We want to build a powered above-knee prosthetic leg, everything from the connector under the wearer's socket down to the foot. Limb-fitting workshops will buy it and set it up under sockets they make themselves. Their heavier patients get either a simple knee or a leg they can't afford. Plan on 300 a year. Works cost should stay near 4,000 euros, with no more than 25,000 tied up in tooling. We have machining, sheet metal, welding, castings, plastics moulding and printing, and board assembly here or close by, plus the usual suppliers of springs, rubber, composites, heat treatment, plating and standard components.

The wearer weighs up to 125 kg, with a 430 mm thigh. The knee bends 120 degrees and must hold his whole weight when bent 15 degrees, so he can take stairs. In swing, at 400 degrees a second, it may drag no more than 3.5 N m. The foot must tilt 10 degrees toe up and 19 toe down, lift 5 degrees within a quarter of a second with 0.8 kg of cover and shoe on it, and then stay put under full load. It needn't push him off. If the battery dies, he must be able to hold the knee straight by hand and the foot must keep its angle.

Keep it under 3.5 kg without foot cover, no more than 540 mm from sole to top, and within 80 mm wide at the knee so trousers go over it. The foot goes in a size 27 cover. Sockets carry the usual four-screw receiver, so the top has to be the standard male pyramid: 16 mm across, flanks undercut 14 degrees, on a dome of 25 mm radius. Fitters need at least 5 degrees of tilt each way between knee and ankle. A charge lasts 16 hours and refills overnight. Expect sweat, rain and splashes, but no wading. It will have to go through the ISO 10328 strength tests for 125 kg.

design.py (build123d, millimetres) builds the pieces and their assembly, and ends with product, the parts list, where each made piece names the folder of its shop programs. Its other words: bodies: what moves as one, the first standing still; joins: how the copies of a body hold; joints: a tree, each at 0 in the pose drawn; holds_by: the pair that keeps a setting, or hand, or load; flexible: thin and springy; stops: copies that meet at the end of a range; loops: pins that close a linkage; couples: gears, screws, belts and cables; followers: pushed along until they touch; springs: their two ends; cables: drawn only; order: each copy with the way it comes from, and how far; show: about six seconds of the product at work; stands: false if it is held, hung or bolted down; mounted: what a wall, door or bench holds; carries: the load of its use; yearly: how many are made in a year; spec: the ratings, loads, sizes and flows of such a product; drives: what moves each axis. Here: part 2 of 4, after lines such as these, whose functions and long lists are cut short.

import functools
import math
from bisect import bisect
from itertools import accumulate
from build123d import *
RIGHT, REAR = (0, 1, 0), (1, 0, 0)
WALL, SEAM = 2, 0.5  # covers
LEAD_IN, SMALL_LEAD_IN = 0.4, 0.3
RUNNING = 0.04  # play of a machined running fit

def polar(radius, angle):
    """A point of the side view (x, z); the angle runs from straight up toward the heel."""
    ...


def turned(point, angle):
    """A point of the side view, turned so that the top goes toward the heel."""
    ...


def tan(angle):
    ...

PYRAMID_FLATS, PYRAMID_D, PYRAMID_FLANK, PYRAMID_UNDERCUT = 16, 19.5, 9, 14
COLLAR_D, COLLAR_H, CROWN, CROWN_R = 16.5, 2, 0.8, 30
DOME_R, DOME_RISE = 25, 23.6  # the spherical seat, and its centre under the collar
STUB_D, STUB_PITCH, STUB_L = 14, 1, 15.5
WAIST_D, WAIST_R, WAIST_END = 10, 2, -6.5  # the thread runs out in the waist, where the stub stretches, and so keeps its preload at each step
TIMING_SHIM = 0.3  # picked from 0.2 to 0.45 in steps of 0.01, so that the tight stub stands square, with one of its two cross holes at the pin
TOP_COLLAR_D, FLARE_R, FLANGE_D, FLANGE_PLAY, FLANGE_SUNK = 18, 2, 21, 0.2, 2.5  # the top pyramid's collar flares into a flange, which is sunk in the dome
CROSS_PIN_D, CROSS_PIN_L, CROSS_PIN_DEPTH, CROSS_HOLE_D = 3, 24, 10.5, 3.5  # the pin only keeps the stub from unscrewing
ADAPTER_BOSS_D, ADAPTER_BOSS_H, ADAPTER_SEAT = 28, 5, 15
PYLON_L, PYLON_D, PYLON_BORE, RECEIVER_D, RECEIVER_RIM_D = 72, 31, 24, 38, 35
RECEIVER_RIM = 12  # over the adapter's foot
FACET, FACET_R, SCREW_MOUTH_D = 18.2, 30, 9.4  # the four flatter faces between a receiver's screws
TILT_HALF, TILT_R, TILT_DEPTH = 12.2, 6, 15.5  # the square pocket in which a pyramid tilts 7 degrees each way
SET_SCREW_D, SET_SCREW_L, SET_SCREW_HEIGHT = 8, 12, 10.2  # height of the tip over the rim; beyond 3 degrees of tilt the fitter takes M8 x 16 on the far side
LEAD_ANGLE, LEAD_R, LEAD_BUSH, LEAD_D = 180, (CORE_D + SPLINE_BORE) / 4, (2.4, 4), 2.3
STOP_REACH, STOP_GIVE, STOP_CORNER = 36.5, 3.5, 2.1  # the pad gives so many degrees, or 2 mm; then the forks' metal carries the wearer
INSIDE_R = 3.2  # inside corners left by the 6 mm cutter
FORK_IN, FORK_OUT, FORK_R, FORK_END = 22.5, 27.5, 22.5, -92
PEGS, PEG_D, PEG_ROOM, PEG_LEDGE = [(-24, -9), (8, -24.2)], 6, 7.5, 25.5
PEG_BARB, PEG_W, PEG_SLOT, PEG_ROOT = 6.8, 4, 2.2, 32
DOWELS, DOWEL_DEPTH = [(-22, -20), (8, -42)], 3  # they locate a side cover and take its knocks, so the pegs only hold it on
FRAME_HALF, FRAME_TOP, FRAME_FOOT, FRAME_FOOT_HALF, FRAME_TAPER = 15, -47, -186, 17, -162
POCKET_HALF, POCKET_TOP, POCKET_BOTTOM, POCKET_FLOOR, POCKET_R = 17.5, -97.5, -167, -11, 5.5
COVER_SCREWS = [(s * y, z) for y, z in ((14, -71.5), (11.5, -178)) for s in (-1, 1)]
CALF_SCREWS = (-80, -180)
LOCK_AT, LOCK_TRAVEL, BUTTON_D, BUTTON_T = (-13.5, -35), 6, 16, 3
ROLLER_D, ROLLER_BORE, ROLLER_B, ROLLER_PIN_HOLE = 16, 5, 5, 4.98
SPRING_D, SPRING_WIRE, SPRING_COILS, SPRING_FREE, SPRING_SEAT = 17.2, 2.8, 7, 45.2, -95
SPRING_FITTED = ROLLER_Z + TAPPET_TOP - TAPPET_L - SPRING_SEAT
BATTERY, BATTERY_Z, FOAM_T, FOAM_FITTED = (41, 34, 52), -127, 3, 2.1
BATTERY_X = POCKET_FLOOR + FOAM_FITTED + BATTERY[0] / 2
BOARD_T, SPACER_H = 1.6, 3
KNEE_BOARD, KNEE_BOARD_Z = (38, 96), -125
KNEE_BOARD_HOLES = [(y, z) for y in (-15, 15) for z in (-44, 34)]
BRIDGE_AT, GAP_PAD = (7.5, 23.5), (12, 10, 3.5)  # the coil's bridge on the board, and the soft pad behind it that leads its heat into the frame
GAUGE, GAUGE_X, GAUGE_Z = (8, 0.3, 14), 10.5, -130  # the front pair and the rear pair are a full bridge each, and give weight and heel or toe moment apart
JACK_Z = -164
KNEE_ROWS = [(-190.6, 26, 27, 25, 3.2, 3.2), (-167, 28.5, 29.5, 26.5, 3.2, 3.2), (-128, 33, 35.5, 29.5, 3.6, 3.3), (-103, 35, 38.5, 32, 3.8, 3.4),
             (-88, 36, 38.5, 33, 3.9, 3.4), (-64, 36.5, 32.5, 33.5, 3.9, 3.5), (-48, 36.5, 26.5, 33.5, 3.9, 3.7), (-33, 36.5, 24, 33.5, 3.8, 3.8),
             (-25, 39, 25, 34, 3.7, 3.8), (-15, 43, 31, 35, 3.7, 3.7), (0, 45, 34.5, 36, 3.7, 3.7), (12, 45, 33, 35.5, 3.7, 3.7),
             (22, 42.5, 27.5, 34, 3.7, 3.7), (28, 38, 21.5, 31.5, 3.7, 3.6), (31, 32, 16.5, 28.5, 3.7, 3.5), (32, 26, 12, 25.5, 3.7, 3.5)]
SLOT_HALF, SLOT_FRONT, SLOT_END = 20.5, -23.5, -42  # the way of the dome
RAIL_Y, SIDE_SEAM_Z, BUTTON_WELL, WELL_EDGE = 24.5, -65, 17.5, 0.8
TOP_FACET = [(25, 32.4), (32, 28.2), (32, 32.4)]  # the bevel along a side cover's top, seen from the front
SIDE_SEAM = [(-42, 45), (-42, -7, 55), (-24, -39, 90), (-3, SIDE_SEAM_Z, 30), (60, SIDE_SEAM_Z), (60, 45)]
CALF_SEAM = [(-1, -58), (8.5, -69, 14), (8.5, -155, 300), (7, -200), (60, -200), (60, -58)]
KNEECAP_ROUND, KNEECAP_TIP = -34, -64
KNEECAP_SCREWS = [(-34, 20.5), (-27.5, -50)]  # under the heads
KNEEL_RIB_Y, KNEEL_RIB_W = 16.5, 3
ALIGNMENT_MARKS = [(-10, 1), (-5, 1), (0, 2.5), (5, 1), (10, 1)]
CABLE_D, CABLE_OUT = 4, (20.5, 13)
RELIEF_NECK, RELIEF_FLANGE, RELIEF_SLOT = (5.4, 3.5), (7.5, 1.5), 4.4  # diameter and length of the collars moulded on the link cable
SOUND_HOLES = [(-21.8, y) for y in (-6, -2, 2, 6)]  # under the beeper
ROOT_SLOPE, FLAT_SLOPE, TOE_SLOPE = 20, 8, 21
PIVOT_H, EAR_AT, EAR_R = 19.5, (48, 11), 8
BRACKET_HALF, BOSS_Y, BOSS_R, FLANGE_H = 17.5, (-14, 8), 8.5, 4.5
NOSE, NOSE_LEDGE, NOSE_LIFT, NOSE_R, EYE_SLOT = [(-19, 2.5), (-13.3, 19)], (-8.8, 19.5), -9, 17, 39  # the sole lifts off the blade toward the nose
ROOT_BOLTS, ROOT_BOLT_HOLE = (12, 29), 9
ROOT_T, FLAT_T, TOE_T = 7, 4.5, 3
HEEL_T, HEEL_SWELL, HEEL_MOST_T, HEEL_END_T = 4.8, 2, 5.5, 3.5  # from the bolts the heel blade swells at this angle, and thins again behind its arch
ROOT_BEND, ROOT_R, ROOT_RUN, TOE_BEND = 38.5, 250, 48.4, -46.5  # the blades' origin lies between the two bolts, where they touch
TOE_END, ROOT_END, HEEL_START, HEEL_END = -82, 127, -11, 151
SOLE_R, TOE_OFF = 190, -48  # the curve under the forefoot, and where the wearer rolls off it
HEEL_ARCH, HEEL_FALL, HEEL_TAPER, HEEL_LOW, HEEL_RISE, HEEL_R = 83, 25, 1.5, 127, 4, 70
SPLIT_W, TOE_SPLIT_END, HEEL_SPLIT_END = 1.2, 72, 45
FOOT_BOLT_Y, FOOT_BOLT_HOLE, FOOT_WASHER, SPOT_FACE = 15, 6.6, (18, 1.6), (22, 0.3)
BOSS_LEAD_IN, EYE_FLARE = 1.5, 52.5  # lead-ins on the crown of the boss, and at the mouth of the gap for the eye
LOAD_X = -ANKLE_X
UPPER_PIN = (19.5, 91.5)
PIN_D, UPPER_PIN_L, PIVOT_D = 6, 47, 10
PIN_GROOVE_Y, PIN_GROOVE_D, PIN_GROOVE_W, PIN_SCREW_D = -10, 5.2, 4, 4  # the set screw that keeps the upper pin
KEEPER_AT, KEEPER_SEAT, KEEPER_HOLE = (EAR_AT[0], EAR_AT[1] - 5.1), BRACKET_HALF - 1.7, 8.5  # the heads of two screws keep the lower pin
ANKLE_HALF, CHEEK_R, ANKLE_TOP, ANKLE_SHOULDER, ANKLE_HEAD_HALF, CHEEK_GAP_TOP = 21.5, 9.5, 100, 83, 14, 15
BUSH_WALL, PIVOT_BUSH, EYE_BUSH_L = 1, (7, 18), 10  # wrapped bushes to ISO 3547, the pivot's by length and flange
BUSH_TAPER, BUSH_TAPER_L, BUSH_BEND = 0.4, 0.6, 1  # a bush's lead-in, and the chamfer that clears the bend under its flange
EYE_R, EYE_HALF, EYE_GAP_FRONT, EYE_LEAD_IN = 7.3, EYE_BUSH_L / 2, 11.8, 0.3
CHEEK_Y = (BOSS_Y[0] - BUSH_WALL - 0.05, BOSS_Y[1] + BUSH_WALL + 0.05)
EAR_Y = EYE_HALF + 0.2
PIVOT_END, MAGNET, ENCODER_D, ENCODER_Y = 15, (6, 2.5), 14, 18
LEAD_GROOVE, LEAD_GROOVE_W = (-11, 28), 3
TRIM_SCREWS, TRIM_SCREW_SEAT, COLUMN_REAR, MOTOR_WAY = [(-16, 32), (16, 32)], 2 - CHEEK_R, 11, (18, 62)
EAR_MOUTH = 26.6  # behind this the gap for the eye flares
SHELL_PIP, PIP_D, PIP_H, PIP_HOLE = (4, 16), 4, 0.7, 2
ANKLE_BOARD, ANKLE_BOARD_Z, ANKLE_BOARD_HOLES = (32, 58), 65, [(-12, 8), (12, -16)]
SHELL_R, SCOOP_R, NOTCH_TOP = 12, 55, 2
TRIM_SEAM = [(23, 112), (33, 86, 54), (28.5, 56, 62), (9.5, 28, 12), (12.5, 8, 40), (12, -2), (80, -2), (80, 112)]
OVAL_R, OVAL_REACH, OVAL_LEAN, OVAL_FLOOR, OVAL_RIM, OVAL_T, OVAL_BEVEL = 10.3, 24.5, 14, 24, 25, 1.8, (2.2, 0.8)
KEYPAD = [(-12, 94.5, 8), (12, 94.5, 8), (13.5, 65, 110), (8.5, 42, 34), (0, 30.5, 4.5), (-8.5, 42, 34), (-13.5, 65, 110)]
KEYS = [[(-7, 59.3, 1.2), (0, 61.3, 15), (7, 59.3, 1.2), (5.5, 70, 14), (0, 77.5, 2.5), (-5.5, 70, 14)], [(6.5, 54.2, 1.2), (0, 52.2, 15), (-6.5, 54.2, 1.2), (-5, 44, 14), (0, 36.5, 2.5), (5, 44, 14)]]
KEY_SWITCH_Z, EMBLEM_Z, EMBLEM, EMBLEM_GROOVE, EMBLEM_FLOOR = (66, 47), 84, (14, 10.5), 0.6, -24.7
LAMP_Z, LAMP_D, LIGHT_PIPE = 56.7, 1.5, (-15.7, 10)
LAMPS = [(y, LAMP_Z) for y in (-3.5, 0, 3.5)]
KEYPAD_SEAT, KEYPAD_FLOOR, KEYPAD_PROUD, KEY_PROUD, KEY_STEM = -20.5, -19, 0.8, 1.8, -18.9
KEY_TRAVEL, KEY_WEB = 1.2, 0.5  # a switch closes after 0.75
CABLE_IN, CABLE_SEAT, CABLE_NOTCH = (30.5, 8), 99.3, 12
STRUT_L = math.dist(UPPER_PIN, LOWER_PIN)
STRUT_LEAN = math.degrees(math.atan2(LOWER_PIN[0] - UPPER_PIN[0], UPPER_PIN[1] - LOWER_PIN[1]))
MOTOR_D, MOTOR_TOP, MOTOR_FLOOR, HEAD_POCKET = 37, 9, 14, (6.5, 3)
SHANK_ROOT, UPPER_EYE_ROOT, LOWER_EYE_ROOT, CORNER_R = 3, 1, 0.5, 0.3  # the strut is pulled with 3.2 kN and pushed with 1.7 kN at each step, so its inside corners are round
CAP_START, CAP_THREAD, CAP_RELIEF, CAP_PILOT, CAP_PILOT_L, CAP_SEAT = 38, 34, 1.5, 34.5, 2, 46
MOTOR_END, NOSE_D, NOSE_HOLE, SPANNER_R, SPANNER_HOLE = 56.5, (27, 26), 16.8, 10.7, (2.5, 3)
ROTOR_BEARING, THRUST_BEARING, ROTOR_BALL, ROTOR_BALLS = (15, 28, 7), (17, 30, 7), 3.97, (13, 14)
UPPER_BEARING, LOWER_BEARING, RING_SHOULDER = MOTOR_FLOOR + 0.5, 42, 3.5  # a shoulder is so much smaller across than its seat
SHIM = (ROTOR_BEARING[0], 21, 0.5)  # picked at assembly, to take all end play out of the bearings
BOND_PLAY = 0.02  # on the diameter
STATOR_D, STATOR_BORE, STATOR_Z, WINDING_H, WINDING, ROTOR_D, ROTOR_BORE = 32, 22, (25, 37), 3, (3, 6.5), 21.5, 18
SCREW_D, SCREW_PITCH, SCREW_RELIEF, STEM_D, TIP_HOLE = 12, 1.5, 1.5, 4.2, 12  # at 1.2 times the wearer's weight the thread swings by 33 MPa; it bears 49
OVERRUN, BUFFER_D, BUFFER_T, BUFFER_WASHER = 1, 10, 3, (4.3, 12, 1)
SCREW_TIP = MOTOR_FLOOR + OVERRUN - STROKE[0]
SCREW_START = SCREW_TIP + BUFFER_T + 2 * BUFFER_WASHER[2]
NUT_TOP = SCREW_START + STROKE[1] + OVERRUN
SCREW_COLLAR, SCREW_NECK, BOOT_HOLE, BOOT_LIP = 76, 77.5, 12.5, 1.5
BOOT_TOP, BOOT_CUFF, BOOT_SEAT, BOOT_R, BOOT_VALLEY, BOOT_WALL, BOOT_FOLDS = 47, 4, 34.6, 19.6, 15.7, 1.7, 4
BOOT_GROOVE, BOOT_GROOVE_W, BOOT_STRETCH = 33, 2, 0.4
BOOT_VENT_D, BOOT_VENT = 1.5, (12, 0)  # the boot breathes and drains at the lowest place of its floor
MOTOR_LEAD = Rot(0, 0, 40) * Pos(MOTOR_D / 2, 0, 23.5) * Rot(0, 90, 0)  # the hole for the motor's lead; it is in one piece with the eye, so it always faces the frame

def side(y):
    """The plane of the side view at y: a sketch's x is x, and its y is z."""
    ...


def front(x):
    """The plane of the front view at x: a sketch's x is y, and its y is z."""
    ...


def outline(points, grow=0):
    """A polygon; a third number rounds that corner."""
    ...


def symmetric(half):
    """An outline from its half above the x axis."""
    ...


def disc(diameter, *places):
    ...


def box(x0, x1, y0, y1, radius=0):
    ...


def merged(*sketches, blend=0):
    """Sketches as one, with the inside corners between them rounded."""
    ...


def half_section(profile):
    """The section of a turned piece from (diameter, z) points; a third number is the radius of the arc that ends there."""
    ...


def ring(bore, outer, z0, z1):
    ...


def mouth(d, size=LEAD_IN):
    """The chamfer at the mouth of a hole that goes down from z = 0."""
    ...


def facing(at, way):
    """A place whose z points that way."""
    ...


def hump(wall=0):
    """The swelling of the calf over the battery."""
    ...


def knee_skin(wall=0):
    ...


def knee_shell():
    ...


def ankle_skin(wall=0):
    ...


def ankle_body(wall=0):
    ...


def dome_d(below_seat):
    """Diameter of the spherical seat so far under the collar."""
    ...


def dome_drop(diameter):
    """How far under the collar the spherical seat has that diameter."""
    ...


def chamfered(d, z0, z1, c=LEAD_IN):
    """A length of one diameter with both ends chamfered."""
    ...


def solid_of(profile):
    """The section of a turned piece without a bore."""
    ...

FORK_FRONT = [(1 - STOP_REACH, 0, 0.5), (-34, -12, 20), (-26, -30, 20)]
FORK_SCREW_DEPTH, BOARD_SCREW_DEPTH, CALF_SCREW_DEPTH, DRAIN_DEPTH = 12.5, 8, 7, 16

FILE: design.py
def tube(bore, outer, z0, z1):
    with BuildPart() as part:
        revolve(ring(bore, outer, z0, z1), Axis.Z)
    return part.part


def make_roller_inner_ring():
    return tube(ROLLER_BORE, 8.5, 0, ROLLER_B)


def make_roller_outer_ring():
    return tube(8.6, ROLLER_D, 0, ROLLER_B)


def make_extension_spring():
    return tube(SPRING_D - 2 * SPRING_WIRE, SPRING_D, 0, SPRING_FITTED)


def make_battery():
    with BuildPart() as pack:
        Box(*BATTERY)
        fillet(pack.edges().filter_by(Axis.Z).group_by(Axis.X)[-1], 5)
    return pack.part


def foam_outline():
    return box(-15, 15, -24, 24, 3)


def make_battery_pad():
    with BuildPart() as pad:
        extrude(foam_outline(), FOAM_T)
    return pad.part


def make_gap_pad():
    with BuildPart() as pad:
        Box(*GAP_PAD, align=(Align.CENTER, Align.CENTER, Align.MIN))
    return pad.part


def make_strain_gauge():
    with BuildPart() as gauge:
        Box(*GAUGE)
    return gauge.part


def board(size, holes):
    with BuildPart() as part:
        with BuildSketch():
            RectangleRounded(*size, 2)
            add(disc(3.2, *[(-y, z) for y, z in holes]), mode=Mode.SUBTRACT)
        extrude(amount=BOARD_T)
    return part.part


def make_knee_board():
    return board(KNEE_BOARD, KNEE_BOARD_HOLES)


def make_ankle_board():
    return board(ANKLE_BOARD, ANKLE_BOARD_HOLES)


def make_charging_socket():
    with BuildPart() as socket:
        revolve(solid_of([(6.5, -13), (6.5, -8), (8, -8), (8, 0), (10, 0), (10, 2)]), Axis.Z)
        revolve(ring(2, 5.7, -7, 2), Axis.Z, mode=Mode.SUBTRACT)
    return socket.part


# ================================================================ Knee covers
def kneecap_outline(grow=0):
    half = SLOT_HALF - SEAM + grow
    with BuildSketch() as sketch:
        add(box(-half, half, KNEECAP_ROUND, 45))
        with Locations((0, KNEECAP_ROUND)):
            Ellipse(half, KNEECAP_ROUND - KNEECAP_TIP + grow)
    return sketch.sketch


def side_region(grow):
    """The room that the right side cover takes: outside the rail in front, up to the dome's slot behind."""
    with BuildPart() as region:
        extrude(side(RAIL_Y - grow) * outline(SIDE_SEAM, grow), 20, dir=RIGHT)
        extrude(side(SLOT_HALF + SEAM / 2 - grow) * box(-grow, 60, SIDE_SEAM_Z - grow, 45), 10, dir=RIGHT)
    return region.part


def clipped(body, *features):
    """Bosses and ribs, cut back to the middle of a cover's wall."""
    with BuildPart() as part:
        for sketch, length in features:
            extrude(sketch, length)
        add(body, mode=Mode.INTERSECT)
    return part.part


def make_shin_cover():
    with BuildPart() as cover:
        add(knee_shell())
        extrude(front(SLOT_FRONT) * kneecap_outline(SEAM), -40, mode=Mode.SUBTRACT)
        extrude(front(SLOT_FRONT) * box(-SLOT_HALF, SLOT_HALF, SLOT_END, 45), 70, mode=Mode.SUBTRACT)
        add(clipped(knee_skin(WALL / 2), (front(-FRAME_HALF) * disc(8.5, *COVER_SCREWS), -30)))
        for x, z in KNEECAP_SCREWS:
            add(clipped(knee_skin(WALL / 2), (front(x) * box(-30, 30, z - 4, z + 4), -WALL)))
            extrude(front(x) * disc(2.5, (0, z)), -WALL, mode=Mode.SUBTRACT)
        add(side_region(SEAM / 2), mode=Mode.SUBTRACT)
        add(side_region(SEAM / 2).mirror(Plane.XZ), mode=Mode.SUBTRACT)
        extrude(side(0) * merged(outline(CALF_SEAM, SEAM / 2), box(10, 60, -70, 45)), 45, both=True, mode=Mode.SUBTRACT)
        extrude(front(-FRAME_HALF) * disc(4, *COVER_SCREWS), -6.5, mode=Mode.SUBTRACT)
        extrude(Plane.XY.offset(FRAME_FOOT) * disc(2.5, *SOUND_HOLES), -10, mode=Mode.SUBTRACT)
        extrude(Plane.XY.offset(FRAME_FOOT) * box(-ADAPTER_BOSS_D / 2 - 0.5, 40, -ADAPTER_BOSS_D / 2 - 0.5, ADAPTER_BOSS_D / 2 + 0.5, ADAPTER_BOSS_D / 2), -10, mode=Mode.SUBTRACT)
    return cover.part


def make_kneecap():
    """Its two ribs stand just before the forks, which take the load of kneeling."""
    brow, _, (x, z, _) = FORK_FRONT
    rib = outline([(-50, 16), (-STOP_REACH - 1, 16), (-STOP_REACH - 1, -4), (brow[0] + 0.1, -4), (FORK_FRONT[1][0] - 0.3, *FORK_FRONT[1][1:]), (x - 0.8, z), (-50, z)])
    with BuildPart() as cap:
        add(knee_shell())
        add(clipped(knee_skin(WALL / 2), *[(side(hand * KNEEL_RIB_Y + KNEEL_RIB_W / 2) * rib, KNEEL_RIB_W) for hand in (-1, 1)]))
        extrude(front(SLOT_FRONT) * kneecap_outline(), -40, mode=Mode.INTERSECT)
        for x, z in KNEECAP_SCREWS:
            add(clipped(knee_skin(WALL / 2), (front(x - WALL) * disc(5.5, (0, z)), -15)))
            extrude(front(x - WALL) * disc(1.7, (0, z)), -5, mode=Mode.SUBTRACT)
    return cap.part


def snap_peg():
    """A flat split peg along y, with tapering arms; its barbs catch behind the ledge in the fork, and their 38 degree backs let go under a firm pull."""
    stem, tip = PEG_D - 0.3, FORK_IN + 0.3
    with BuildPart() as peg:
        revolve(Rot(-90, 0, 0) * solid_of([(stem - 0.5, tip), (PEG_BARB, PEG_LEDGE - 1), (PEG_BARB, PEG_LEDGE - 0.6), (stem, PEG_LEDGE + 0.1), (stem, 40)]), Axis.Y)
        extrude(side(tip) * box(-PEG_D, PEG_D, -PEG_W / 2, PEG_W / 2), 20, dir=RIGHT, mode=Mode.INTERSECT)
        extrude(outline([(-PEG_SLOT / 2 - 0.6, tip), (PEG_SLOT / 2 + 0.6, tip), (PEG_SLOT / 2 - 0.4, PEG_ROOT, 0.6), (0.4 - PEG_SLOT / 2, PEG_ROOT, 0.6)]), PEG_W, both=True, mode=Mode.SUBTRACT)
    return peg.part


@functools.cache
def make_right_side_cover():
    posts = [(side(FORK_OUT) * shape, -12) for shape in (disc(PEG_D + 2, *DOWELS), disc(3, (-24, -3), (-2, -50)))]
    with BuildPart() as cover:
        add(knee_shell())
        add(clipped(knee_skin(WALL / 2), (side(FORK_OUT + 0.3) * disc(BUTTON_D + 4, LOCK_AT), -12), *posts))
        add(side_region(-SEAM / 2), mode=Mode.INTERSECT)
        extrude(side(FORK_OUT) * disc(PEG_D - 0.3, *DOWELS), DOWEL_DEPTH - 0.5, taper=3)
        for x, z in PEGS:
            add(snap_peg().translate((x, 0, z)) & knee_skin(WALL / 2))
        extrude(side(FORK_OUT) * disc(BUTTON_WELL, LOCK_AT), 12, dir=RIGHT, mode=Mode.SUBTRACT)
        on_well = lambda edge: all(abs(math.dist(((edge @ t).X, (edge @ t).Z), LOCK_AT) - BUTTON_WELL / 2) < 0.01 and (edge @ t).Y > FORK_OUT + WALL for t in (0, 0.5, 1))
        fillet(cover.edges().filter_by(on_well), WELL_EDGE)
        extrude(front(0) * outline(TOP_FACET), 50, both=True, mode=Mode.SUBTRACT)
        crown = max(row[3] for row in KNEE_ROWS)
        for x, d in ALIGNMENT_MARKS:
            extrude(side(crown - 0.7) * disc(d, (x, 0)), 2, dir=RIGHT, mode=Mode.SUBTRACT)
    return cover.part


def make_left_side_cover():
    with BuildPart() as cover:
        add(make_right_side_cover())
        mirror(about=Plane.XZ, mode=Mode.REPLACE)
    return cover.part


CALF_SEAT = FRAME_HALF + 3  # under the heads of its screws
PAD_LAND, SHELF_TOP, KNEE_FLOOR = 2 * BATTERY_X - POCKET_FLOOR, BATTERY_Z - BATTERY[2] / 2 - 0.5, KNEE_ROWS[0][0] + WALL


def make_cable_relief():
    with BuildPart() as relief:
        revolve(ring(CABLE_D, RELIEF_FLANGE[0], -RELIEF_FLANGE[1], 0), Axis.Z)
        revolve(ring(CABLE_D, RELIEF_NECK[0], 0, RELIEF_NECK[1]), Axis.Z)
    return relief.part


def keyhole(x, y):
    """The slot, open to the front, through which a cable's collar is pressed into a seat that squeezes it."""
    return merged(disc(RELIEF_NECK[0] - 0.3, (x, y)), box(0, x, y - RELIEF_SLOT / 2, y + RELIEF_SLOT / 2))


def make_calf_cover():
    """It holds the battery: a shelf under it, and three ribs behind its second pad."""
    screws = [(0, z) for z in CALF_SCREWS]
    ribs = [extrude(front(PAD_LAND) * box(y - 2, y + 2, SHELF_TOP, BATTERY_Z + 24), 10) for y in (-11, 0, 11)]
    shelf = extrude(front(BATTERY_X + 8) * box(-13, 13, SHELF_TOP - WALL, SHELF_TOP), 25)
    with BuildPart() as cover:
        add(knee_skin())
        add(hump())
        room = knee_skin(WALL).fuse(hump(WALL).solid()).cut(*[Solid.make_cylinder(4.5, 40, Plane((FRAME_HALF, 0, z), z_dir=REAR)) for z in CALF_SCREWS], *ribs, shelf)
        add(room, mode=Mode.SUBTRACT)
        extrude(side(0) * merged(outline(CALF_SEAM, -SEAM / 2), box(10, 60, -70, SLOT_END)), 45, both=True, mode=Mode.INTERSECT)
        add(side_region(SEAM / 2), mode=Mode.SUBTRACT)
        add(side_region(SEAM / 2).mirror(Plane.XZ), mode=Mode.SUBTRACT)
        extrude(front(FRAME_HALF) * disc(3.4, *screws), 5, mode=Mode.SUBTRACT)
        extrude(front(CALF_SEAT) * disc(6.2, *screws), 30, mode=Mode.SUBTRACT)
        extrude(front(30) * disc(8.2, (0, JACK_Z)), 15, mode=Mode.SUBTRACT)
        extrude(Plane.XY.offset(KNEE_FLOOR) * merged(disc(ADAPTER_BOSS_D + 1), keyhole(*CABLE_OUT)), -5, mode=Mode.SUBTRACT)
        extrude(Plane.XY.offset(KNEE_FLOOR) * disc(RELIEF_FLANGE[0] + 0.5, CABLE_OUT), RELIEF_FLANGE[1] + 0.5, mode=Mode.SUBTRACT)
    return cover.part


# ================================================================ Pyramids and pylon
PYRAMID_H = COLLAR_H + PYRAMID_FLANK
PYRAMID_NECK = PYRAMID_FLATS / 2 - PYRAMID_FLANK * tan(PYRAMID_UNDERCUT)


STUB_CORE = STUB_D - 1.5
SHIM_BORE = STUB_D + 0.5
STUB_PROFILE = [(STUB_CORE, -STUB_L), (STUB_D, 0.75 - STUB_L), (STUB_D, WAIST_END), (WAIST_D, WAIST_END + WAIST_R, WAIST_R),
                (WAIST_D, TIMING_SHIM - WAIST_R), (WAIST_D + 2 * WAIST_R, TIMING_SHIM, WAIST_R)]


def thread_relief(d, core, shoulder, radius):
    """The round groove in which a thread runs out before its shoulder."""
    runout = shoulder - radius - math.sqrt(radius ** 2 - (radius - (d - core) / 2) ** 2)
    return [(d, runout), (core, shoulder - radius, radius), (core + 2 * radius, shoulder, radius)]


def pyramid_blank(z, collar=COLLAR_D):
    return [(collar, z + COLLAR_H), (PYRAMID_D, z + PYRAMID_H - 3), (PYRAMID_D, z + PYRAMID_H - CROWN), (2, z + PYRAMID_H + CROWN, -CROWN_R)]


FLANGE_RIM = FLANGE_SUNK - dome_drop(FLANGE_D)
TOP_PYRAMID_PROFILE = [*STUB_PROFILE, (FLANGE_D, TIMING_SHIM), (FLANGE_D, FLANGE_RIM),
                       (TOP_COLLAR_D, FLANGE_RIM + FLARE_R, FLARE_R), *pyramid_blank(FLANGE_SUNK, TOP_COLLAR_D)]
DOME_BASE_D = dome_d(ADAPTER_SEAT - ADAPTER_BOSS_H - 0.6)
ADAPTER_PROFILE = [*STUB_PROFILE, (ADAPTER_BOSS_D, TIMING_SHIM), (ADAPTER_BOSS_D, ADAPTER_BOSS_H), (DOME_BASE_D, ADAPTER_BOSS_H), (DOME_BASE_D, ADAPTER_BOSS_H + 0.6),
                   (COLLAR_D, ADAPTER_SEAT, -DOME_R), *pyramid_blank(ADAPTER_SEAT)]


def pyramid(profile, seat, pin_depth):
    flank = outline([(PYRAMID_NECK, seat + COLLAR_H), (12, seat + COLLAR_H), (12, seat + PYRAMID_H + 1), (PYRAMID_FLATS / 2 + tan(PYRAMID_UNDERCUT), seat + PYRAMID_H + 1)])
    with BuildPart() as part:
        revolve(solid_of(profile), Axis.Z)
        for angle in range(0, 360, 90):
            extrude(Rot(0, 0, angle) * (side(0) * flank), 12, both=True, mode=Mode.SUBTRACT)
        for view in (front(0), side(0)):
            extrude(view * disc(CROSS_HOLE_D, (0, -pin_depth)), STUB_D, both=True, mode=Mode.SUBTRACT)
    return part.part


def make_top_pyramid():
    return pyramid(TOP_PYRAMID_PROFILE, FLANGE_SUNK, CROSS_PIN_DEPTH)


def make_pyramid_adapter():
    return pyramid(ADAPTER_PROFILE, ADAPTER_SEAT, CROSS_PIN_DEPTH)


# One end of the pylon from its rim inward; the cone of the mouth touches the dome on four sides, between the corners of the tilt pocket.
RECEIVER = [(RECEIVER_RIM_D - 1, 0), (RECEIVER_RIM_D, 0.5), (RECEIVER_D, 9), (RECEIVER_D, 13), (RECEIVER_D - 3, 14.5), (PYLON_D, 20.5, 10)]
MOUTH_DROP = 0.9
MOUTH_D = dome_d(ADAPTER_SEAT - RECEIVER_RIM - MOUTH_DROP)
MOUTH_SLOPE = MOUTH_D / 2 / (DOME_RISE - ADAPTER_SEAT + RECEIVER_RIM + MOUTH_DROP)
MOUTH = [(MOUTH_D + 2 * MOUTH_DROP / MOUTH_SLOPE, 0), (PYLON_BORE, MOUTH_DROP + (MOUTH_D - PYLON_BORE) / 2 * MOUTH_SLOPE)]
SET_SCREW_TIP = PYRAMID_NECK + (SET_SCREW_HEIGHT + RECEIVER_RIM - ADAPTER_SEAT - COLLAR_H) * tan(PYRAMID_UNDERCUT)
PYLON_ENDS = [Pos(0, 0, -PYLON_L / 2), Pos(0, 0, PYLON_L / 2) * Rot(180, 0, 0)]
SET_SCREWS = [end * Rot(0, 0, a) * Pos(SET_SCREW_TIP, 0, SET_SCREW_HEIGHT) * Rot(0, 90 + PYRAMID_UNDERCUT, 0) for end in PYLON_ENDS for a in range(0, 360, 90)]


def tilt_pocket():
    return box(-TILT_HALF, TILT_HALF, -TILT_HALF, TILT_HALF, TILT_R)


def receiver_outline():
    """A square with bowed sides, whose corners stand at the screws."""
    with BuildSketch() as sketch:
        Circle(RECEIVER_D / 2 + 0.5)
        for angle in range(45, 360, 90):
            add(disc(2 * FACET_R, polar(FACET - FACET_R, angle)), mode=Mode.INTERSECT)
    return sketch.sketch


def make_pylon():
    """Double adapter: a tube with a pyramid receiver at each end."""
    with BuildPart() as pylon:
        revolve(PYLON_ENDS[0] * half_section([*MOUTH[::-1], *RECEIVER, (PYLON_D, PYLON_L / 2), (PYLON_BORE, PYLON_L / 2)]), Axis.Z)
        extrude(PYLON_ENDS[0] * tilt_pocket(), TILT_DEPTH, mode=Mode.SUBTRACT)
        mirror(about=Plane.XY)
        extrude(receiver_outline(), PYLON_L, both=True, mode=Mode.INTERSECT)
        for place in SET_SCREWS:
            extrude(place * disc(SET_SCREW_D), 20, mode=Mode.SUBTRACT)
            add(place * Pos(0, 0, SET_SCREW_L + 1) * mouth(SET_SCREW_D, (SCREW_MOUTH_D - SET_SCREW_D) / 2 + 1), mode=Mode.SUBTRACT)
    return pylon.part

# ================================================================ Ankle
def ankle_frame_outline():
    under = [(UPPER_PIN[0] + dx, UPPER_PIN[1] + dz) for dx, dz in (turned((x, -EAR_R), -STRUT_LEAN) for x in (EAR_R, -20.5))]
    return outline([(-CHEEK_R, ANKLE_TOP, 1), (-CHEEK_R, -CHEEK_R, CHEEK_R), (CHEEK_R, -CHEEK_R, CHEEK_R - 0.5), (CHEEK_R, 12, 30), (COLUMN_REAR, 22, 30), (COLUMN_REAR, 48, 40),
                    (*under[1], INSIDE_R), (*under[0], EAR_R - 1), (UPPER_PIN[0] + 5.5, ANKLE_TOP, EAR_R - 1)])


def ankle_frame_front():
    """Seen from the front: the gap between the cheeks, and the two shoulders beside the head."""
    head = [(ANKLE_HALF, -CHEEK_R), (ANKLE_HALF, 50), (ANKLE_HALF - 1.5, ANKLE_SHOULDER), (ANKLE_HEAD_HALF, ANKLE_SHOULDER, 5.5), (ANKLE_HEAD_HALF, ANKLE_TOP)]
    gap = [(CHEEK_Y[0], -CHEEK_R), (CHEEK_Y[0], CHEEK_GAP_TOP, 5.5), (CHEEK_Y[1], CHEEK_GAP_TOP, 5.5), (CHEEK_Y[1], -CHEEK_R)]
    return outline([*head, *[(-y, *rest) for y, *rest in head[::-1]], *gap])


def ear_gap():
    return box(-EAR_Y, EAR_Y, ANKLE_SHOULDER - 12, ANKLE_TOP + 8, 4.5)


def lead_groove():
    with BuildSketch() as sketch:
        SlotCenterPoint((LEAD_GROOVE[0] / 2, LEAD_GROOVE[1] / 2), LEAD_GROOVE, LEAD_GROOVE_W + 0.2)
    return sketch.sketch


def motor_lead_groove():
    """Open to the side, so that the strut goes in and comes out with its plug on."""
    return box(-CHEEK_R - 3, COLUMN_REAR + 5, MOTOR_WAY[1] - LEAD_GROOVE_W / 2 - 0.1, MOTOR_WAY[1] + LEAD_GROOVE_W / 2 + 0.1, LEAD_GROOVE_W / 2 + 0.05)


ANKLE_BOARD_SCREWS = [(y, ANKLE_BOARD_Z + z) for y, z in ANKLE_BOARD_HOLES]


def make_ankle_frame():
    with BuildPart() as frame:
        extrude(side(0) * ankle_frame_outline(), ANKLE_HALF, both=True)
        extrude(front(0) * ankle_frame_front(), 40, both=True, mode=Mode.INTERSECT)
        extrude(front(EYE_GAP_FRONT) * ear_gap(), 20, mode=Mode.SUBTRACT)
        extrude(Plane.XY.offset(ANKLE_TOP) * disc(STUB_D, (LOAD_X, 0)), -STUB_L - 3, mode=Mode.SUBTRACT)
        extrude(side(0) * disc(PIVOT_D + 2 * BUSH_WALL), ANKLE_HALF, both=True, mode=Mode.SUBTRACT)
        extrude(side(0) * disc(PIN_D, UPPER_PIN), ANKLE_HALF, both=True, mode=Mode.SUBTRACT)
        extrude(side(ENCODER_Y) * disc(ENCODER_D + 0.1), 10, dir=RIGHT, mode=Mode.SUBTRACT)
        extrude(side(ANKLE_HALF) * lead_groove(), LEAD_GROOVE_W - 0.5, mode=Mode.SUBTRACT)
        extrude(side(0) * disc(CROSS_PIN_D, (LOAD_X, ANKLE_TOP - CROSS_PIN_DEPTH)), ANKLE_HALF, both=True, mode=Mode.SUBTRACT)
        extrude(front(UPPER_PIN[0]) * disc(PIN_SCREW_D, (PIN_GROOVE_Y, UPPER_PIN[1])), 15, mode=Mode.SUBTRACT)
        for hand in (-1, 1):
            extrude(side(hand * ANKLE_HALF) * disc(PIP_D, SHELL_PIP), PIP_HOLE, dir=(0, -hand, 0), mode=Mode.SUBTRACT)
            add(facing((UPPER_PIN[0], hand * ANKLE_HEAD_HALF, UPPER_PIN[1]), (0, hand, 0)) * mouth(PIN_D), mode=Mode.SUBTRACT)
            add(facing((0, CHEEK_Y[hand > 0], 0), (0, -hand, 0)) * mouth(PIVOT_D + 2 * BUSH_WALL, BUSH_BEND), mode=Mode.SUBTRACT)
        add(facing((0, -ANKLE_HALF, 0), (0, -1, 0)) * mouth(PIVOT_D + 2 * BUSH_WALL), mode=Mode.SUBTRACT)
        extrude(front(-CHEEK_R) * disc(3, *ANKLE_BOARD_SCREWS), BOARD_SCREW_DEPTH, mode=Mode.SUBTRACT)
        extrude(front(0) * disc(3.2, *TRIM_SCREWS), 20, both=True, mode=Mode.SUBTRACT)
        extrude(front(TRIM_SCREW_SEAT) * disc(6, *TRIM_SCREWS), -5, mode=Mode.SUBTRACT)
        extrude(side(MOTOR_WAY[0]) * motor_lead_groove(), 5, dir=RIGHT, mode=Mode.SUBTRACT)
        extrude(front(EAR_MOUTH) * ear_gap(), 2, taper=-45, mode=Mode.SUBTRACT)
    return frame.part


PIVOT_PROFILE = chamfered(PIVOT_D - 0.03, -ANKLE_HALF + 0.5, PIVOT_END, 0.6)
MAGNET_FLOOR, MAGNET_SEAT = PIVOT_END - 0.5, MAGNET[0] + 0.1
PIVOT_FLAT, PIVOT_FLAT_W, BOSS_MIDDLE = 4.4, 6, sum(BOSS_Y) / 2


def make_pivot_pin():
    """Turns with the foot; the angle sensor reads the magnet, which stands proud of its end so that the steel doesn't short it."""
    with BuildPart() as pin:
        revolve(solid_of(PIVOT_PROFILE), Axis.Z)
        extrude(Plane.XY.offset(MAGNET_FLOOR) * disc(MAGNET_SEAT), 1, mode=Mode.SUBTRACT)
        extrude(side(PIVOT_FLAT) * box(-6, 6, BOSS_MIDDLE - PIVOT_FLAT_W / 2, BOSS_MIDDLE + PIVOT_FLAT_W / 2), 2, dir=RIGHT, mode=Mode.SUBTRACT)
    return pin.part


PIN_SHAFT = PIN_D - 0.02  # f7, as the bushes ask
UPPER_PIN_PROFILE = chamfered(PIN_SHAFT, -UPPER_PIN_L / 2, UPPER_PIN_L / 2)
LOWER_PIN_PROFILE = chamfered(PIN_SHAFT, 0.1 - KEEPER_SEAT, KEEPER_SEAT - 0.1, 0.3)
PIN_GROOVE = (PIN_GROOVE_Y - PIN_GROOVE_W / 2, PIN_GROOVE_Y + PIN_GROOVE_W / 2)


def make_upper_pin():
    """With its set screw slackened through the hood, it slides out and frees the shell."""
    with BuildPart() as pin:
        revolve(solid_of(UPPER_PIN_PROFILE), Axis.Z)
        revolve(ring(PIN_GROOVE_D, PIN_D + 1, *PIN_GROOVE), Axis.Z, mode=Mode.SUBTRACT)
    return pin.part


def make_lower_pin():
    with BuildPart() as pin:
        revolve(solid_of(LOWER_PIN_PROFILE), Axis.Z)
    return pin.part


def make_pivot_bush():
    """A flanged bush as fitted: the flange stands on z = 0. A bolt through the bore draws it in."""
    (length, flange), bore, outer = PIVOT_BUSH, PIVOT_D + RUNNING, PIVOT_D + 2 * BUSH_WALL
    end = BUSH_WALL - length
    with BuildPart() as part:
        revolve(half_section([(bore, end), (outer - BUSH_TAPER, end), (outer, end + BUSH_TAPER_L), (outer, 0), (flange, 0), (flange, BUSH_WALL), (bore, BUSH_WALL)]), Axis.Z)
    return part.part


def make_eye_bush():
    """A plain bush as fitted, flush with the eye; it is pressed in with its joint square to the strut, out of the load."""
    outer = PIN_D + 2 * BUSH_WALL
    with BuildPart() as part:
        revolve(solid_of([(outer - BUSH_TAPER, 0), (outer, BUSH_TAPER_L), (outer, EYE_BUSH_L - BUSH_TAPER_L), (outer - BUSH_TAPER, EYE_BUSH_L)]), Axis.Z)
        Hole((PIN_D + RUNNING) / 2)
    return part.part


def puck(diameter, height):
    with BuildPart() as part:
        revolve(solid_of(chamfered(diameter, 0, height, 0.2)), Axis.Z)
    return part.part


def oval(grow=0):
    """The drop-shaped cap over the pivot, upright."""
    with BuildSketch() as sketch:
        Ellipse(OVAL_R + grow, OVAL_REACH + grow)
        split(bisect_by=Plane.XZ, keep=Keep.BOTTOM)
        Circle(OVAL_R + grow)
    return sketch.sketch


def make_oval_cap():
    with BuildPart() as cap:
        loft([Plane.XY.offset(z) * oval(grow) for z, grow in ((0, 0), (OVAL_T - OVAL_BEVEL[1], 0), (OVAL_T, -OVAL_BEVEL[0]))], ruled=True)
    return cap.part


TOP_SLOT_HALF = ADAPTER_BOSS_D / 2 + 0.4


def make_ankle_shell():
    """It slides on from the front, under the dome, until its two pips snap into the frame."""
    leaning = lambda grow: Rot(0, 0, -OVAL_LEAN) * oval(grow)
    with BuildPart() as shell:
        add(ankle_body())
        add(ankle_body(WALL), mode=Mode.SUBTRACT)
        add(clipped(ankle_body(WALL / 2), (front(KEYPAD_FLOOR) * outline(KEYPAD, 1.5), -10)))
        extrude(front(KEYPAD_SEAT) * outline(KEYPAD, 0.2), -10, mode=Mode.SUBTRACT)
        extrude(front(KEYPAD_FLOOR + 1) * merged(disc(6, *[(0, z) for z in KEY_SWITCH_Z]), box(-5.5, 5.5, LAMP_Z - 1.5, LAMP_Z + 1.5, 1)), -5, mode=Mode.SUBTRACT)
        for hand in (-1, 1):
            out = (0, hand, 0)
            extrude(side(hand * (OVAL_FLOOR - 1)) * leaning(1.3), OVAL_RIM - OVAL_FLOOR + 1, dir=out)
            extrude(side(hand * ANKLE_HALF) * disc(8, SHELL_PIP), 2, dir=out)
            extrude(side(hand * ANKLE_HALF) * disc(PIP_D - 0.2, SHELL_PIP), PIP_H, dir=(0, -hand, 0), taper=45)
            extrude(side(hand * OVAL_FLOOR) * leaning(0.3), 2, dir=out, mode=Mode.SUBTRACT)
            add(facing((UPPER_PIN[0], hand * OVAL_RIM, UPPER_PIN[1]), out) * mouth(PIN_D + 0.3, 2), mode=Mode.SUBTRACT)
        extrude(side(0) * outline(TRIM_SEAM, SEAM / 2), 40, both=True, mode=Mode.SUBTRACT)
        extrude(front(0) * box(BOSS_Y[0] - 0.5, BOSS_Y[1] + 0.5, -20, NOTCH_TOP, 2), 20, both=True, mode=Mode.SUBTRACT)
        extrude(side(0) * disc(PIN_D + 0.3, UPPER_PIN), 40, both=True, mode=Mode.SUBTRACT)
        extrude(Plane.XY.offset(CABLE_SEAT) * disc(CABLE_NOTCH, CABLE_IN), 10, mode=Mode.SUBTRACT)
        extrude(Plane.XY.offset(ANKLE_TOP) * merged(disc(2 * TOP_SLOT_HALF, (LOAD_X, 0)), box(LOAD_X, 40, -TOP_SLOT_HALF, TOP_SLOT_HALF)), 10, mode=Mode.SUBTRACT)
    return shell.part


def make_ankle_trim():
    """The dark hood over the motor, with a tail down each side and a tongue that closes the shell's slot."""
    x, z = UPPER_PIN
    lug = outline([(x - 5, z - 5, 4), (x + 6, z - 5), (50, z), (50, z + 3), (x + 6, z + 4.5), (x - 5, z + 4.5, 4)])
    tongue = box(LOAD_X + 9, 40, SEAM - TOP_SLOT_HALF, TOP_SLOT_HALF - SEAM) - disc(2 * TOP_SLOT_HALF, (LOAD_X, 0))
    with BuildPart() as reach:
        extrude(side(0) * outline(TRIM_SEAM, -SEAM / 2), 40, both=True)
        extrude(Plane.XY.offset(ANKLE_TOP) * tongue, 10)
    with BuildPart() as trim:
        add(ankle_body())
        add(ankle_body(WALL), mode=Mode.SUBTRACT)
        add(reach.part, mode=Mode.INTERSECT)
        add(clipped(ankle_body(WALL / 2), (side(-ANKLE_HEAD_HALF - 0.3) * lug, WALL), (Plane.XY.offset(CABLE_SEAT) * disc(RELIEF_FLANGE[0] + 2, CABLE_IN), 6)))
        for hand, (y, z) in zip((-1, 1), TRIM_SCREWS):
            extrude(front(COLUMN_REAR) * box(*sorted((y - hand * 3.2, hand * (ANKLE_HALF - 0.3))), z - 3.2, z + 3.2, 1), 8)
            extrude(front(COLUMN_REAR + 5) * box(*sorted((y, hand * (ANKLE_HALF + 1.8))), z - 3.2, z + 3.2), 3)
            extrude(front(COLUMN_REAR) * disc(2.3, (y, z)), 7, mode=Mode.SUBTRACT)
        extrude(side(0) * disc(PIN_D + 0.3, UPPER_PIN), 20, both=True, mode=Mode.SUBTRACT)
        extrude(front(UPPER_PIN[0]) * disc(PIN_SCREW_D + 0.5, (PIN_GROOVE_Y, UPPER_PIN[1])), 40, mode=Mode.SUBTRACT)
        extrude(Plane.XY.offset(CABLE_SEAT) * keyhole(*CABLE_IN), 10, mode=Mode.SUBTRACT)
        extrude(Plane.XY.offset(CABLE_SEAT) * disc(RELIEF_FLANGE[0] + 0.5, CABLE_IN), -RELIEF_FLANGE[1] - 0.5, mode=Mode.SUBTRACT)
    return trim.part


def make_keypad():
    """Two keys, three lamps and the emblem's field on one mat; the stems press the switches."""
    proud = lambda height, sketch: clipped(ankle_skin().translate((-height, 0, 0)), (front(KEYPAD_SEAT) * sketch, -10))
    emblem = lambda grow: box(-EMBLEM[0] / 2 - grow, EMBLEM[0] / 2 + grow, EMBLEM_Z - EMBLEM[1] / 2 - grow, EMBLEM_Z + EMBLEM[1] / 2 + grow, 3 + grow)
    with BuildPart() as pad:
        add(proud(KEYPAD_PROUD, outline(KEYPAD)))
        extrude(front(EMBLEM_FLOOR) * emblem(EMBLEM_GROOVE), -5, mode=Mode.SUBTRACT)
        add(proud(KEYPAD_PROUD + 0.2, emblem(0)))
        for key, z in zip(KEYS, KEY_SWITCH_Z):
            extrude(front(KEYPAD_SEAT - KEY_TRAVEL - KEY_WEB) * outline(key, 0.8), -10, mode=Mode.SUBTRACT)
            add(proud(KEY_PROUD, outline(key, -0.5)))
            extrude(front(KEYPAD_SEAT) * outline(key, 0.8), -KEY_TRAVEL, mode=Mode.SUBTRACT)
            extrude(front(KEY_STEM) * disc(4, (0, z)), KEYPAD_SEAT - KEY_TRAVEL - KEY_WEB - KEY_STEM)
        extrude(front(KEYPAD_SEAT) * disc(LAMP_D - 0.2, *LAMPS), -10, mode=Mode.SUBTRACT)
    return pad.part


# ================================================================ Strut
def eye_waste(z, shoulder, root):
    """The two flats, each with a radius at its root, and the cross hole that turn a ball end at z into an eye."""
    past = z + math.copysign(EYE_R + 1, z - shoulder)
    with BuildPart() as waste:
        for hand in (-1, 1):
            flat = outline([(hand * EYE_HALF, shoulder, root), (hand * 2 * EYE_R, shoulder), (hand * 2 * EYE_R, past), (hand * EYE_HALF, past)])
            extrude(front(0) * flat, 2 * EYE_R, both=True)
            add(facing((0, hand * EYE_HALF, z), (0, hand, 0)) * mouth(PIN_D + 2 * BUSH_WALL, EYE_LEAD_IN))
        extrude(side(0) * disc(PIN_D + 2 * BUSH_WALL, (0, z)), EYE_HALF, both=True)
    return waste.part


RING_SEAT, THRUST_SEAT, STATOR_SEAT, RING_W = ROTOR_BEARING[1] + BOND_PLAY, THRUST_BEARING[1] + BOND_PLAY, STATOR_D + 0.05, ROTOR_BEARING[2]
PILOT_START, WINDING_ROOM = CAP_SEAT - CAP_PILOT_L, STATOR_D - 1.5
MOTOR_PROFILE = [(0, -EYE_R), (2 * EYE_R, 0, -EYE_R), (2 * EYE_R, MOTOR_TOP - SHANK_ROOT), (2 * EYE_R + 2 * SHANK_ROOT, MOTOR_TOP, SHANK_ROOT),
                 (MOTOR_D - 1, MOTOR_TOP), (MOTOR_D, MOTOR_TOP + 0.5), (MOTOR_D, CAP_SEAT)]
MOTOR_BORE = [(RING_SEAT - RING_SHOULDER - 2 * CORNER_R, MOTOR_FLOOR), (RING_SEAT - RING_SHOULDER, MOTOR_FLOOR + CORNER_R, -CORNER_R), (RING_SEAT - RING_SHOULDER, UPPER_BEARING),
              (RING_SEAT - 2 * CORNER_R, UPPER_BEARING), (RING_SEAT, UPPER_BEARING + CORNER_R, -CORNER_R), (RING_SEAT, UPPER_BEARING + RING_W - LEAD_IN),
              (RING_SEAT + 2 * LEAD_IN, UPPER_BEARING + RING_W), (WINDING_ROOM, UPPER_BEARING + RING_W), (WINDING_ROOM, STATOR_Z[0]), (STATOR_SEAT, STATOR_Z[0]),
              (STATOR_SEAT, STATOR_Z[1] - LEAD_IN), (STATOR_SEAT + 2 * LEAD_IN, STATOR_Z[1]), (CAP_THREAD, STATOR_Z[1]), (CAP_THREAD, PILOT_START),
              (CAP_PILOT, PILOT_START), (CAP_PILOT, CAP_SEAT - 0.3), (CAP_PILOT + 0.6, CAP_SEAT)]


def make_motor_housing():
    """A cup with the strut's upper eye; the pocket in its floor takes the head of the stop screw."""
    with BuildPart() as housing:
        revolve(half_section([*MOTOR_PROFILE, (0, CAP_SEAT)]), Axis.Z)
        revolve(solid_of(MOTOR_BORE), Axis.Z, mode=Mode.SUBTRACT)
        extrude(Plane.XY.offset(MOTOR_FLOOR) * disc(HEAD_POCKET[0]), -HEAD_POCKET[1], mode=Mode.SUBTRACT)
        add(eye_waste(0, MOTOR_TOP, UPPER_EYE_ROOT), mode=Mode.SUBTRACT)
        extrude(MOTOR_LEAD * disc(LEAD_BUSH[1]), -5, mode=Mode.SUBTRACT)
    return housing.part


CAP_LEDGE, CAP_FLOOR = LOWER_BEARING + RING_W, LOWER_BEARING + RING_W + 0.5
CAP_PROFILE = [(CAP_THREAD - 1.4, CAP_START), (CAP_THREAD, CAP_START + 0.7), (CAP_THREAD, PILOT_START - CAP_RELIEF), (CAP_THREAD - 1.4, PILOT_START - CAP_RELIEF), (CAP_THREAD - 1.4, PILOT_START),
               (CAP_PILOT - 0.03, PILOT_START), (CAP_PILOT - 0.03, CAP_SEAT), (MOTOR_D, CAP_SEAT), (MOTOR_D, BOOT_TOP), (BOOT_GROOVE, BOOT_TOP), (BOOT_GROOVE, BOOT_TOP + BOOT_GROOVE_W),
               (BOOT_SEAT, BOOT_TOP + BOOT_GROOVE_W), (BOOT_SEAT, BOOT_TOP + BOOT_CUFF - 0.5), (NOSE_D[0], BOOT_TOP + BOOT_CUFF + 2), (NOSE_D[1], MOTOR_END)]
CAP_BORE = [(THRUST_SEAT + 2 * LEAD_IN, CAP_START), (THRUST_SEAT, CAP_START + LEAD_IN), (THRUST_SEAT, CAP_LEDGE - CORNER_R), (THRUST_SEAT - 2 * CORNER_R, CAP_LEDGE, -CORNER_R),
            (THRUST_SEAT - RING_SHOULDER, CAP_LEDGE), (THRUST_SEAT - RING_SHOULDER, CAP_FLOOR), (NOSE_HOLE, CAP_FLOOR), (NOSE_HOLE, MOTOR_END)]
SPANNER_HOLES = [(-SPANNER_R, 0), (SPANNER_R, 0)]


def make_motor_cap():
    """It holds the lower bearing and is centred by its pilot; a pin spanner tightens it, with the boot pushed back."""
    with BuildPart() as cap:
        revolve(solid_of(CAP_PROFILE), Axis.Z)
        revolve(solid_of(CAP_BORE), Axis.Z, mode=Mode.SUBTRACT)
        extrude(Plane.XY.offset(MOTOR_END) * disc(SPANNER_HOLE[0], *SPANNER_HOLES), -SPANNER_HOLE[1], mode=Mode.SUBTRACT)
    return cap.part


NUT_START, NUT_SHOULDER = UPPER_BEARING + 0.5, UPPER_BEARING + RING_W + SHIM[2]
JOURNAL, THRUST_JOURNAL, MAGNET_HUB = ROTOR_BEARING[0] - BOND_PLAY, THRUST_BEARING[0] + 0.01, ROTOR_BORE - 0.04
NUT_TAIL, NUT_COLLAR, NUT_CLEAR = NOSE_HOLE - 0.6, 21, SCREW_D + 0.6
NUT_PROFILE = [(JOURNAL - 0.6, NUT_START), (JOURNAL, NUT_START + 0.3), (JOURNAL, NUT_SHOULDER), (MAGNET_HUB - 2 * LEAD_IN, NUT_SHOULDER),
               (MAGNET_HUB, NUT_SHOULDER + LEAD_IN), (MAGNET_HUB, STATOR_Z[1]), (NUT_COLLAR, STATOR_Z[1]), (NUT_COLLAR, LOWER_BEARING),
               (THRUST_JOURNAL + 2 * CORNER_R, LOWER_BEARING), (THRUST_JOURNAL, LOWER_BEARING + CORNER_R, CORNER_R), (THRUST_JOURNAL, CAP_LEDGE - 0.8),
               (NUT_TAIL, CAP_LEDGE + 0.2), (NUT_TAIL, MOTOR_END - LEAD_IN), (NUT_TAIL - 2 * LEAD_IN, MOTOR_END)]
NUT_BORE = [(NUT_CLEAR, NUT_START), (NUT_CLEAR, NUT_TOP - CORNER_R), (SCREW_D, NUT_TOP, -CORNER_R)]


def make_rotor_nut():
    """The motor's hollow shaft, which is the nut of the screw."""
    with BuildPart() as nut:
        revolve(solid_of(NUT_PROFILE), Axis.Z)
        revolve(solid_of([*NUT_BORE, (SCREW_D, MOTOR_END)]), Axis.Z, mode=Mode.SUBTRACT)
    return nut.part


SCREW_SHOULDER, SCREW_CORE, BOOT_COLLAR = SCREW_NECK + BOOT_LIP + 0.7, SCREW_D - 2, BOOT_HOLE + 1.5
SCREW_PROFILE = [(STEM_D, SCREW_TIP), (STEM_D, SCREW_START), (SCREW_CORE, SCREW_START), (SCREW_D, SCREW_START + 1), *thread_relief(SCREW_D, SCREW_CORE, SCREW_COLLAR, SCREW_RELIEF),
                 (BOOT_COLLAR, SCREW_COLLAR + 0.5), (BOOT_COLLAR, SCREW_NECK),
                 (BOOT_HOLE, SCREW_NECK), (BOOT_HOLE, SCREW_NECK + BOOT_LIP), (2 * EYE_R, SCREW_NECK + BOOT_LIP), (2 * EYE_R, STRUT_L), (0, STRUT_L + EYE_R, -EYE_R)]


def make_lead_screw():
    with BuildPart() as screw:
        revolve(half_section([(0, SCREW_TIP), *SCREW_PROFILE]), Axis.Z)
        add(eye_waste(STRUT_L, SCREW_SHOULDER, LOWER_EYE_ROOT), mode=Mode.SUBTRACT)
        extrude(Plane.XY.offset(SCREW_TIP) * disc(3), TIP_HOLE, mode=Mode.SUBTRACT)
    return screw.part


def make_stop_buffer():
    """Microcellular urethane."""
    return tube(STEM_D, BUFFER_D, 0, BUFFER_T)


def make_stator():
    with BuildPart() as stator:
        revolve(ring(STATOR_BORE, STATOR_D, *STATOR_Z), Axis.Z)
        with BuildSketch(Plane.XY.offset(STATOR_Z[0] - WINDING_H)):
            with PolarLocations((STATOR_D + STATOR_BORE) / 4 - 0.4, 8):
                RectangleRounded(*WINDING, 1.4)
        extrude(amount=STATOR_Z[1] - STATOR_Z[0] + 2 * WINDING_H)
    return stator.part


def make_rotor():
    return tube(ROTOR_BORE, ROTOR_D, *STATOR_Z)


def boot_wall(inside):
    """(radius, z) along the outside or the inside of the boot, from the cuff with its bead to the hole."""
    start, end, w = BOOT_TOP + BOOT_CUFF, SCREW_NECK + BOOT_LIP, BOOT_WALL * inside
    step = (end - start) / BOOT_FOLDS
    cuff = BOOT_SEAT / 2 + 1.5 * (not inside)
    bead, lip = (BOOT_GROOVE - BOOT_STRETCH) / 2, BOOT_TOP + BOOT_GROOVE_W
    points = [*([(bead, BOOT_TOP), (bead, lip), (cuff, lip)] if inside else [(cuff, BOOT_TOP)]), (cuff, start + 1 + 0.6 * inside)]
    for k in range(BOOT_FOLDS):
        points += [(BOOT_R - w, start + (k + 0.5) * step, 1.8 - 1.1 * inside), (BOOT_VALLEY - w, start + (k + 1) * step, 0.6 + 1.1 * inside)]
    floor = end - BOOT_LIP * inside
    return [*points[:-1], (BOOT_VALLEY, floor), ((BOOT_HOLE - BOOT_STRETCH) / 2, floor)]


def make_boot():
    with BuildPart() as boot:
        revolve(side(0) * outline(boot_wall(False) + boot_wall(True)[::-1]), Axis.Z)
        extrude(Plane.XY.offset(SCREW_NECK) * disc(BOOT_VENT_D, BOOT_VENT), BOOT_LIP, mode=Mode.SUBTRACT)
    return boot.part


# ================================================================ Foot
BRACKET_END = EAR_AT[0] + EAR_R


def bracket_outline(spine):
    """Side view of the bracket: the full width, or with the spine that rises to the pivot."""
    peak, toe = (BRACKET_END + 1.5, EAR_AT[1] + EAR_R + 3), (0, FLANGE_H)
    on = lambda a, b, h: (a[0] + (b[0] - a[0]) * (h - a[1]) / (b[1] - a[1]), h)
    back = [(*on(toe, peak, 13.5), 12), (-5.3, PIVOT_H + 12, BOSS_R), (*NOSE_LEDGE, INSIDE_R), (*NOSE[1], 1)] if spine else [(*toe, 20), on(*NOSE, FLANGE_H)]
    return outline([NOSE[0], (NOSE_LIFT, 0, 20), (BRACKET_END - 3, 0, 1), (*peak, EAR_R), *back])


def bracket_plan():
    return symmetric([(NOSE[0][0] - 1, BRACKET_HALF, NOSE_R), (70, BRACKET_HALF)])


def eye_gap():
    return symmetric([(EYE_SLOT, EAR_Y, INSIDE_R), (EYE_FLARE, EAR_Y), (BRACKET_END + 10, EAR_Y + 4, INSIDE_R)])


BOSS_CROWN = PIVOT_H + BOSS_R - BOSS_LEAD_IN


def boss_bevel(hand):
    """The lead-in on one side of the boss's crown, seen from the front."""
    y = BOSS_Y[hand > 0]
    return outline([(y, BOSS_CROWN), (y, BOSS_CROWN + 4), (y - hand * 4, BOSS_CROWN + 4)])


def make_foot_bracket():
    with BuildPart() as bracket:
        extrude(side(0) * bracket_outline(False), BRACKET_HALF, both=True)
        extrude(side(BOSS_Y[0]) * bracket_outline(True), BOSS_Y[1] - BOSS_Y[0], dir=RIGHT)
        extrude(bracket_plan(), 40, mode=Mode.INTERSECT)
        extrude(eye_gap(), 40, mode=Mode.SUBTRACT)
        extrude(side(0) * disc(PIVOT_D, (0, PIVOT_H)), BRACKET_HALF, both=True, mode=Mode.SUBTRACT)
        extrude(side(0) * disc(PIN_D, EAR_AT), BRACKET_HALF, both=True, mode=Mode.SUBTRACT)
        extrude(disc(8, *[(t, 0) for t in ROOT_BOLTS]), 40, mode=Mode.SUBTRACT)
        extrude(disc(5, (0, BOSS_MIDDLE)), PIVOT_H, mode=Mode.SUBTRACT)
        for hand in (-1, 1):
            extrude(front(0) * boss_bevel(hand), BOSS_R + 5, both=True, mode=Mode.SUBTRACT)
            for d, x, y, z in ((PIVOT_D, 0, BOSS_Y[hand > 0], PIVOT_H), (PIN_D, EAR_AT[0], hand * BRACKET_HALF, EAR_AT[1])):
                add(facing((x, y, z), (0, hand, 0)) * mouth(d), mode=Mode.SUBTRACT)
            extrude(side(hand * KEEPER_SEAT) * disc(6, KEEPER_AT), 5, dir=(0, hand, 0), mode=Mode.SUBTRACT)
            extrude(side(hand * KEEPER_SEAT) * disc(3, KEEPER_AT), KEEPER_HOLE, dir=(0, -hand, 0), mode=Mode.SUBTRACT)
    return bracket.part


ROOT_RISE = ROOT_SLOPE - FLAT_SLOPE


def bent_line(start, bends, end, first_slope=0):
    """Side view of a blade's face from (x, z) at start: each bend is (x, slope after it, radius)."""
    points, slope = [start], first_slope
    for x, after, radius in [*bends, (end, 0, 0)]:
        points.append((x, points[-1][1] + (x - points[-1][0]) * tan(slope), *([radius] if radius else [])))
        slope = after
    return points


def under_bend(x, angle, flat, sloped):
    """Where a blade's underside bends, if its top does at x and it is so thick before and after."""
    return x + (sloped - flat * math.cos(math.radians(angle))) / math.sin(math.radians(angle))


def main_blade_faces(past=3):
    """Top and underside, from toe to root. The loaded heel blade rolls onto the underside's long bend, and so stiffens."""
    x0, x1, toe = TOE_END - past, ROOT_END + past, under_bend(TOE_BEND, -TOE_SLOPE, FLAT_T, TOE_T)
    return [bent_line((x0, z + (a - x0) * tan(TOE_SLOPE)), [(a, 0, SOLE_R - z), (b, ROOT_RISE, ROOT_R)], x1, -TOE_SLOPE)
            for z, a, b in ((FLAT_T, TOE_BEND, ROOT_BEND), (0, toe, under_bend(ROOT_BEND, ROOT_RISE, FLAT_T, ROOT_T)))]


def sole_height(x):
    """Of the main blade's underside, on the curve under the forefoot."""
    start = main_blade_faces()[1][1][0] + SOLE_R * tan(TOE_SLOPE / 2)
    return SOLE_R - math.sqrt(SOLE_R ** 2 - (start - x) ** 2)


def heel_blade_faces(past=3):
    """Top and underside, from front to heel; behind the arch the top falls more steeply, so that the blade thins."""
    x0, x1, fall = HEEL_START - past, HEEL_END + past, HEEL_FALL + HEEL_TAPER
    bends = [((HEEL_MOST_T - HEEL_T) / tan(HEEL_SWELL), 0, 300), (HEEL_ARCH - HEEL_MOST_T * tan(HEEL_FALL / 2), -HEEL_FALL, HEEL_R - HEEL_T), (HEEL_LOW, HEEL_RISE, HEEL_R + HEEL_T)]
    under = bent_line((x0, -HEEL_T - x0 * tan(HEEL_SWELL)), bends, x1, -HEEL_SWELL)
    low = (HEEL_ARCH * tan(fall) + HEEL_LOW * tan(HEEL_RISE) - under[-2][1] - HEEL_END_T) / (tan(fall) + tan(HEEL_RISE))
    return [bent_line((x0, 0), [(HEEL_ARCH, -fall, HEEL_R), (low, HEEL_RISE, HEEL_R)], x1), under]


def heel_contact():
    """Where the heel blade touches the floor."""
    x, z, radius = heel_blade_faces()[1][-2]
    centre = Vector(x, z) + Vector(*polar(radius / math.cos(math.radians((HEEL_FALL + HEEL_RISE) / 2)), (HEEL_FALL - HEEL_RISE) / 2))
    return tuple(centre - Vector(*polar(radius, FLAT_SLOPE)))[:2]


def main_blade_plan():
    return symmetric([(TOE_END, 28, 5), (-40, 33.5, 250), (15, 31.5, 250), (82, 25, 250), (ROOT_END, 22, 5)])


def heel_blade_plan():
    return symmetric([(HEEL_START, 32, 2), (15, 31.5, 250), (82, 25, 250), (HEEL_END, 24, 22)])


def split_slot(start, end):
    return box(start, end, -SPLIT_W / 2, SPLIT_W / 2, SPLIT_W / 2 - 0.01)


FOOT_BOLTS, WASHER_SEAT = [(0, -FOOT_BOLT_Y), (0, FOOT_BOLT_Y)], FLAT_T - SPOT_FACE[1]
ROOT_PLACE = Pos(ROOT_BEND, 0, FLAT_T) * Rot(0, -ROOT_RISE, 0) * Pos(ROOT_RUN, 0, 0)  # the bracket's place on the main blade
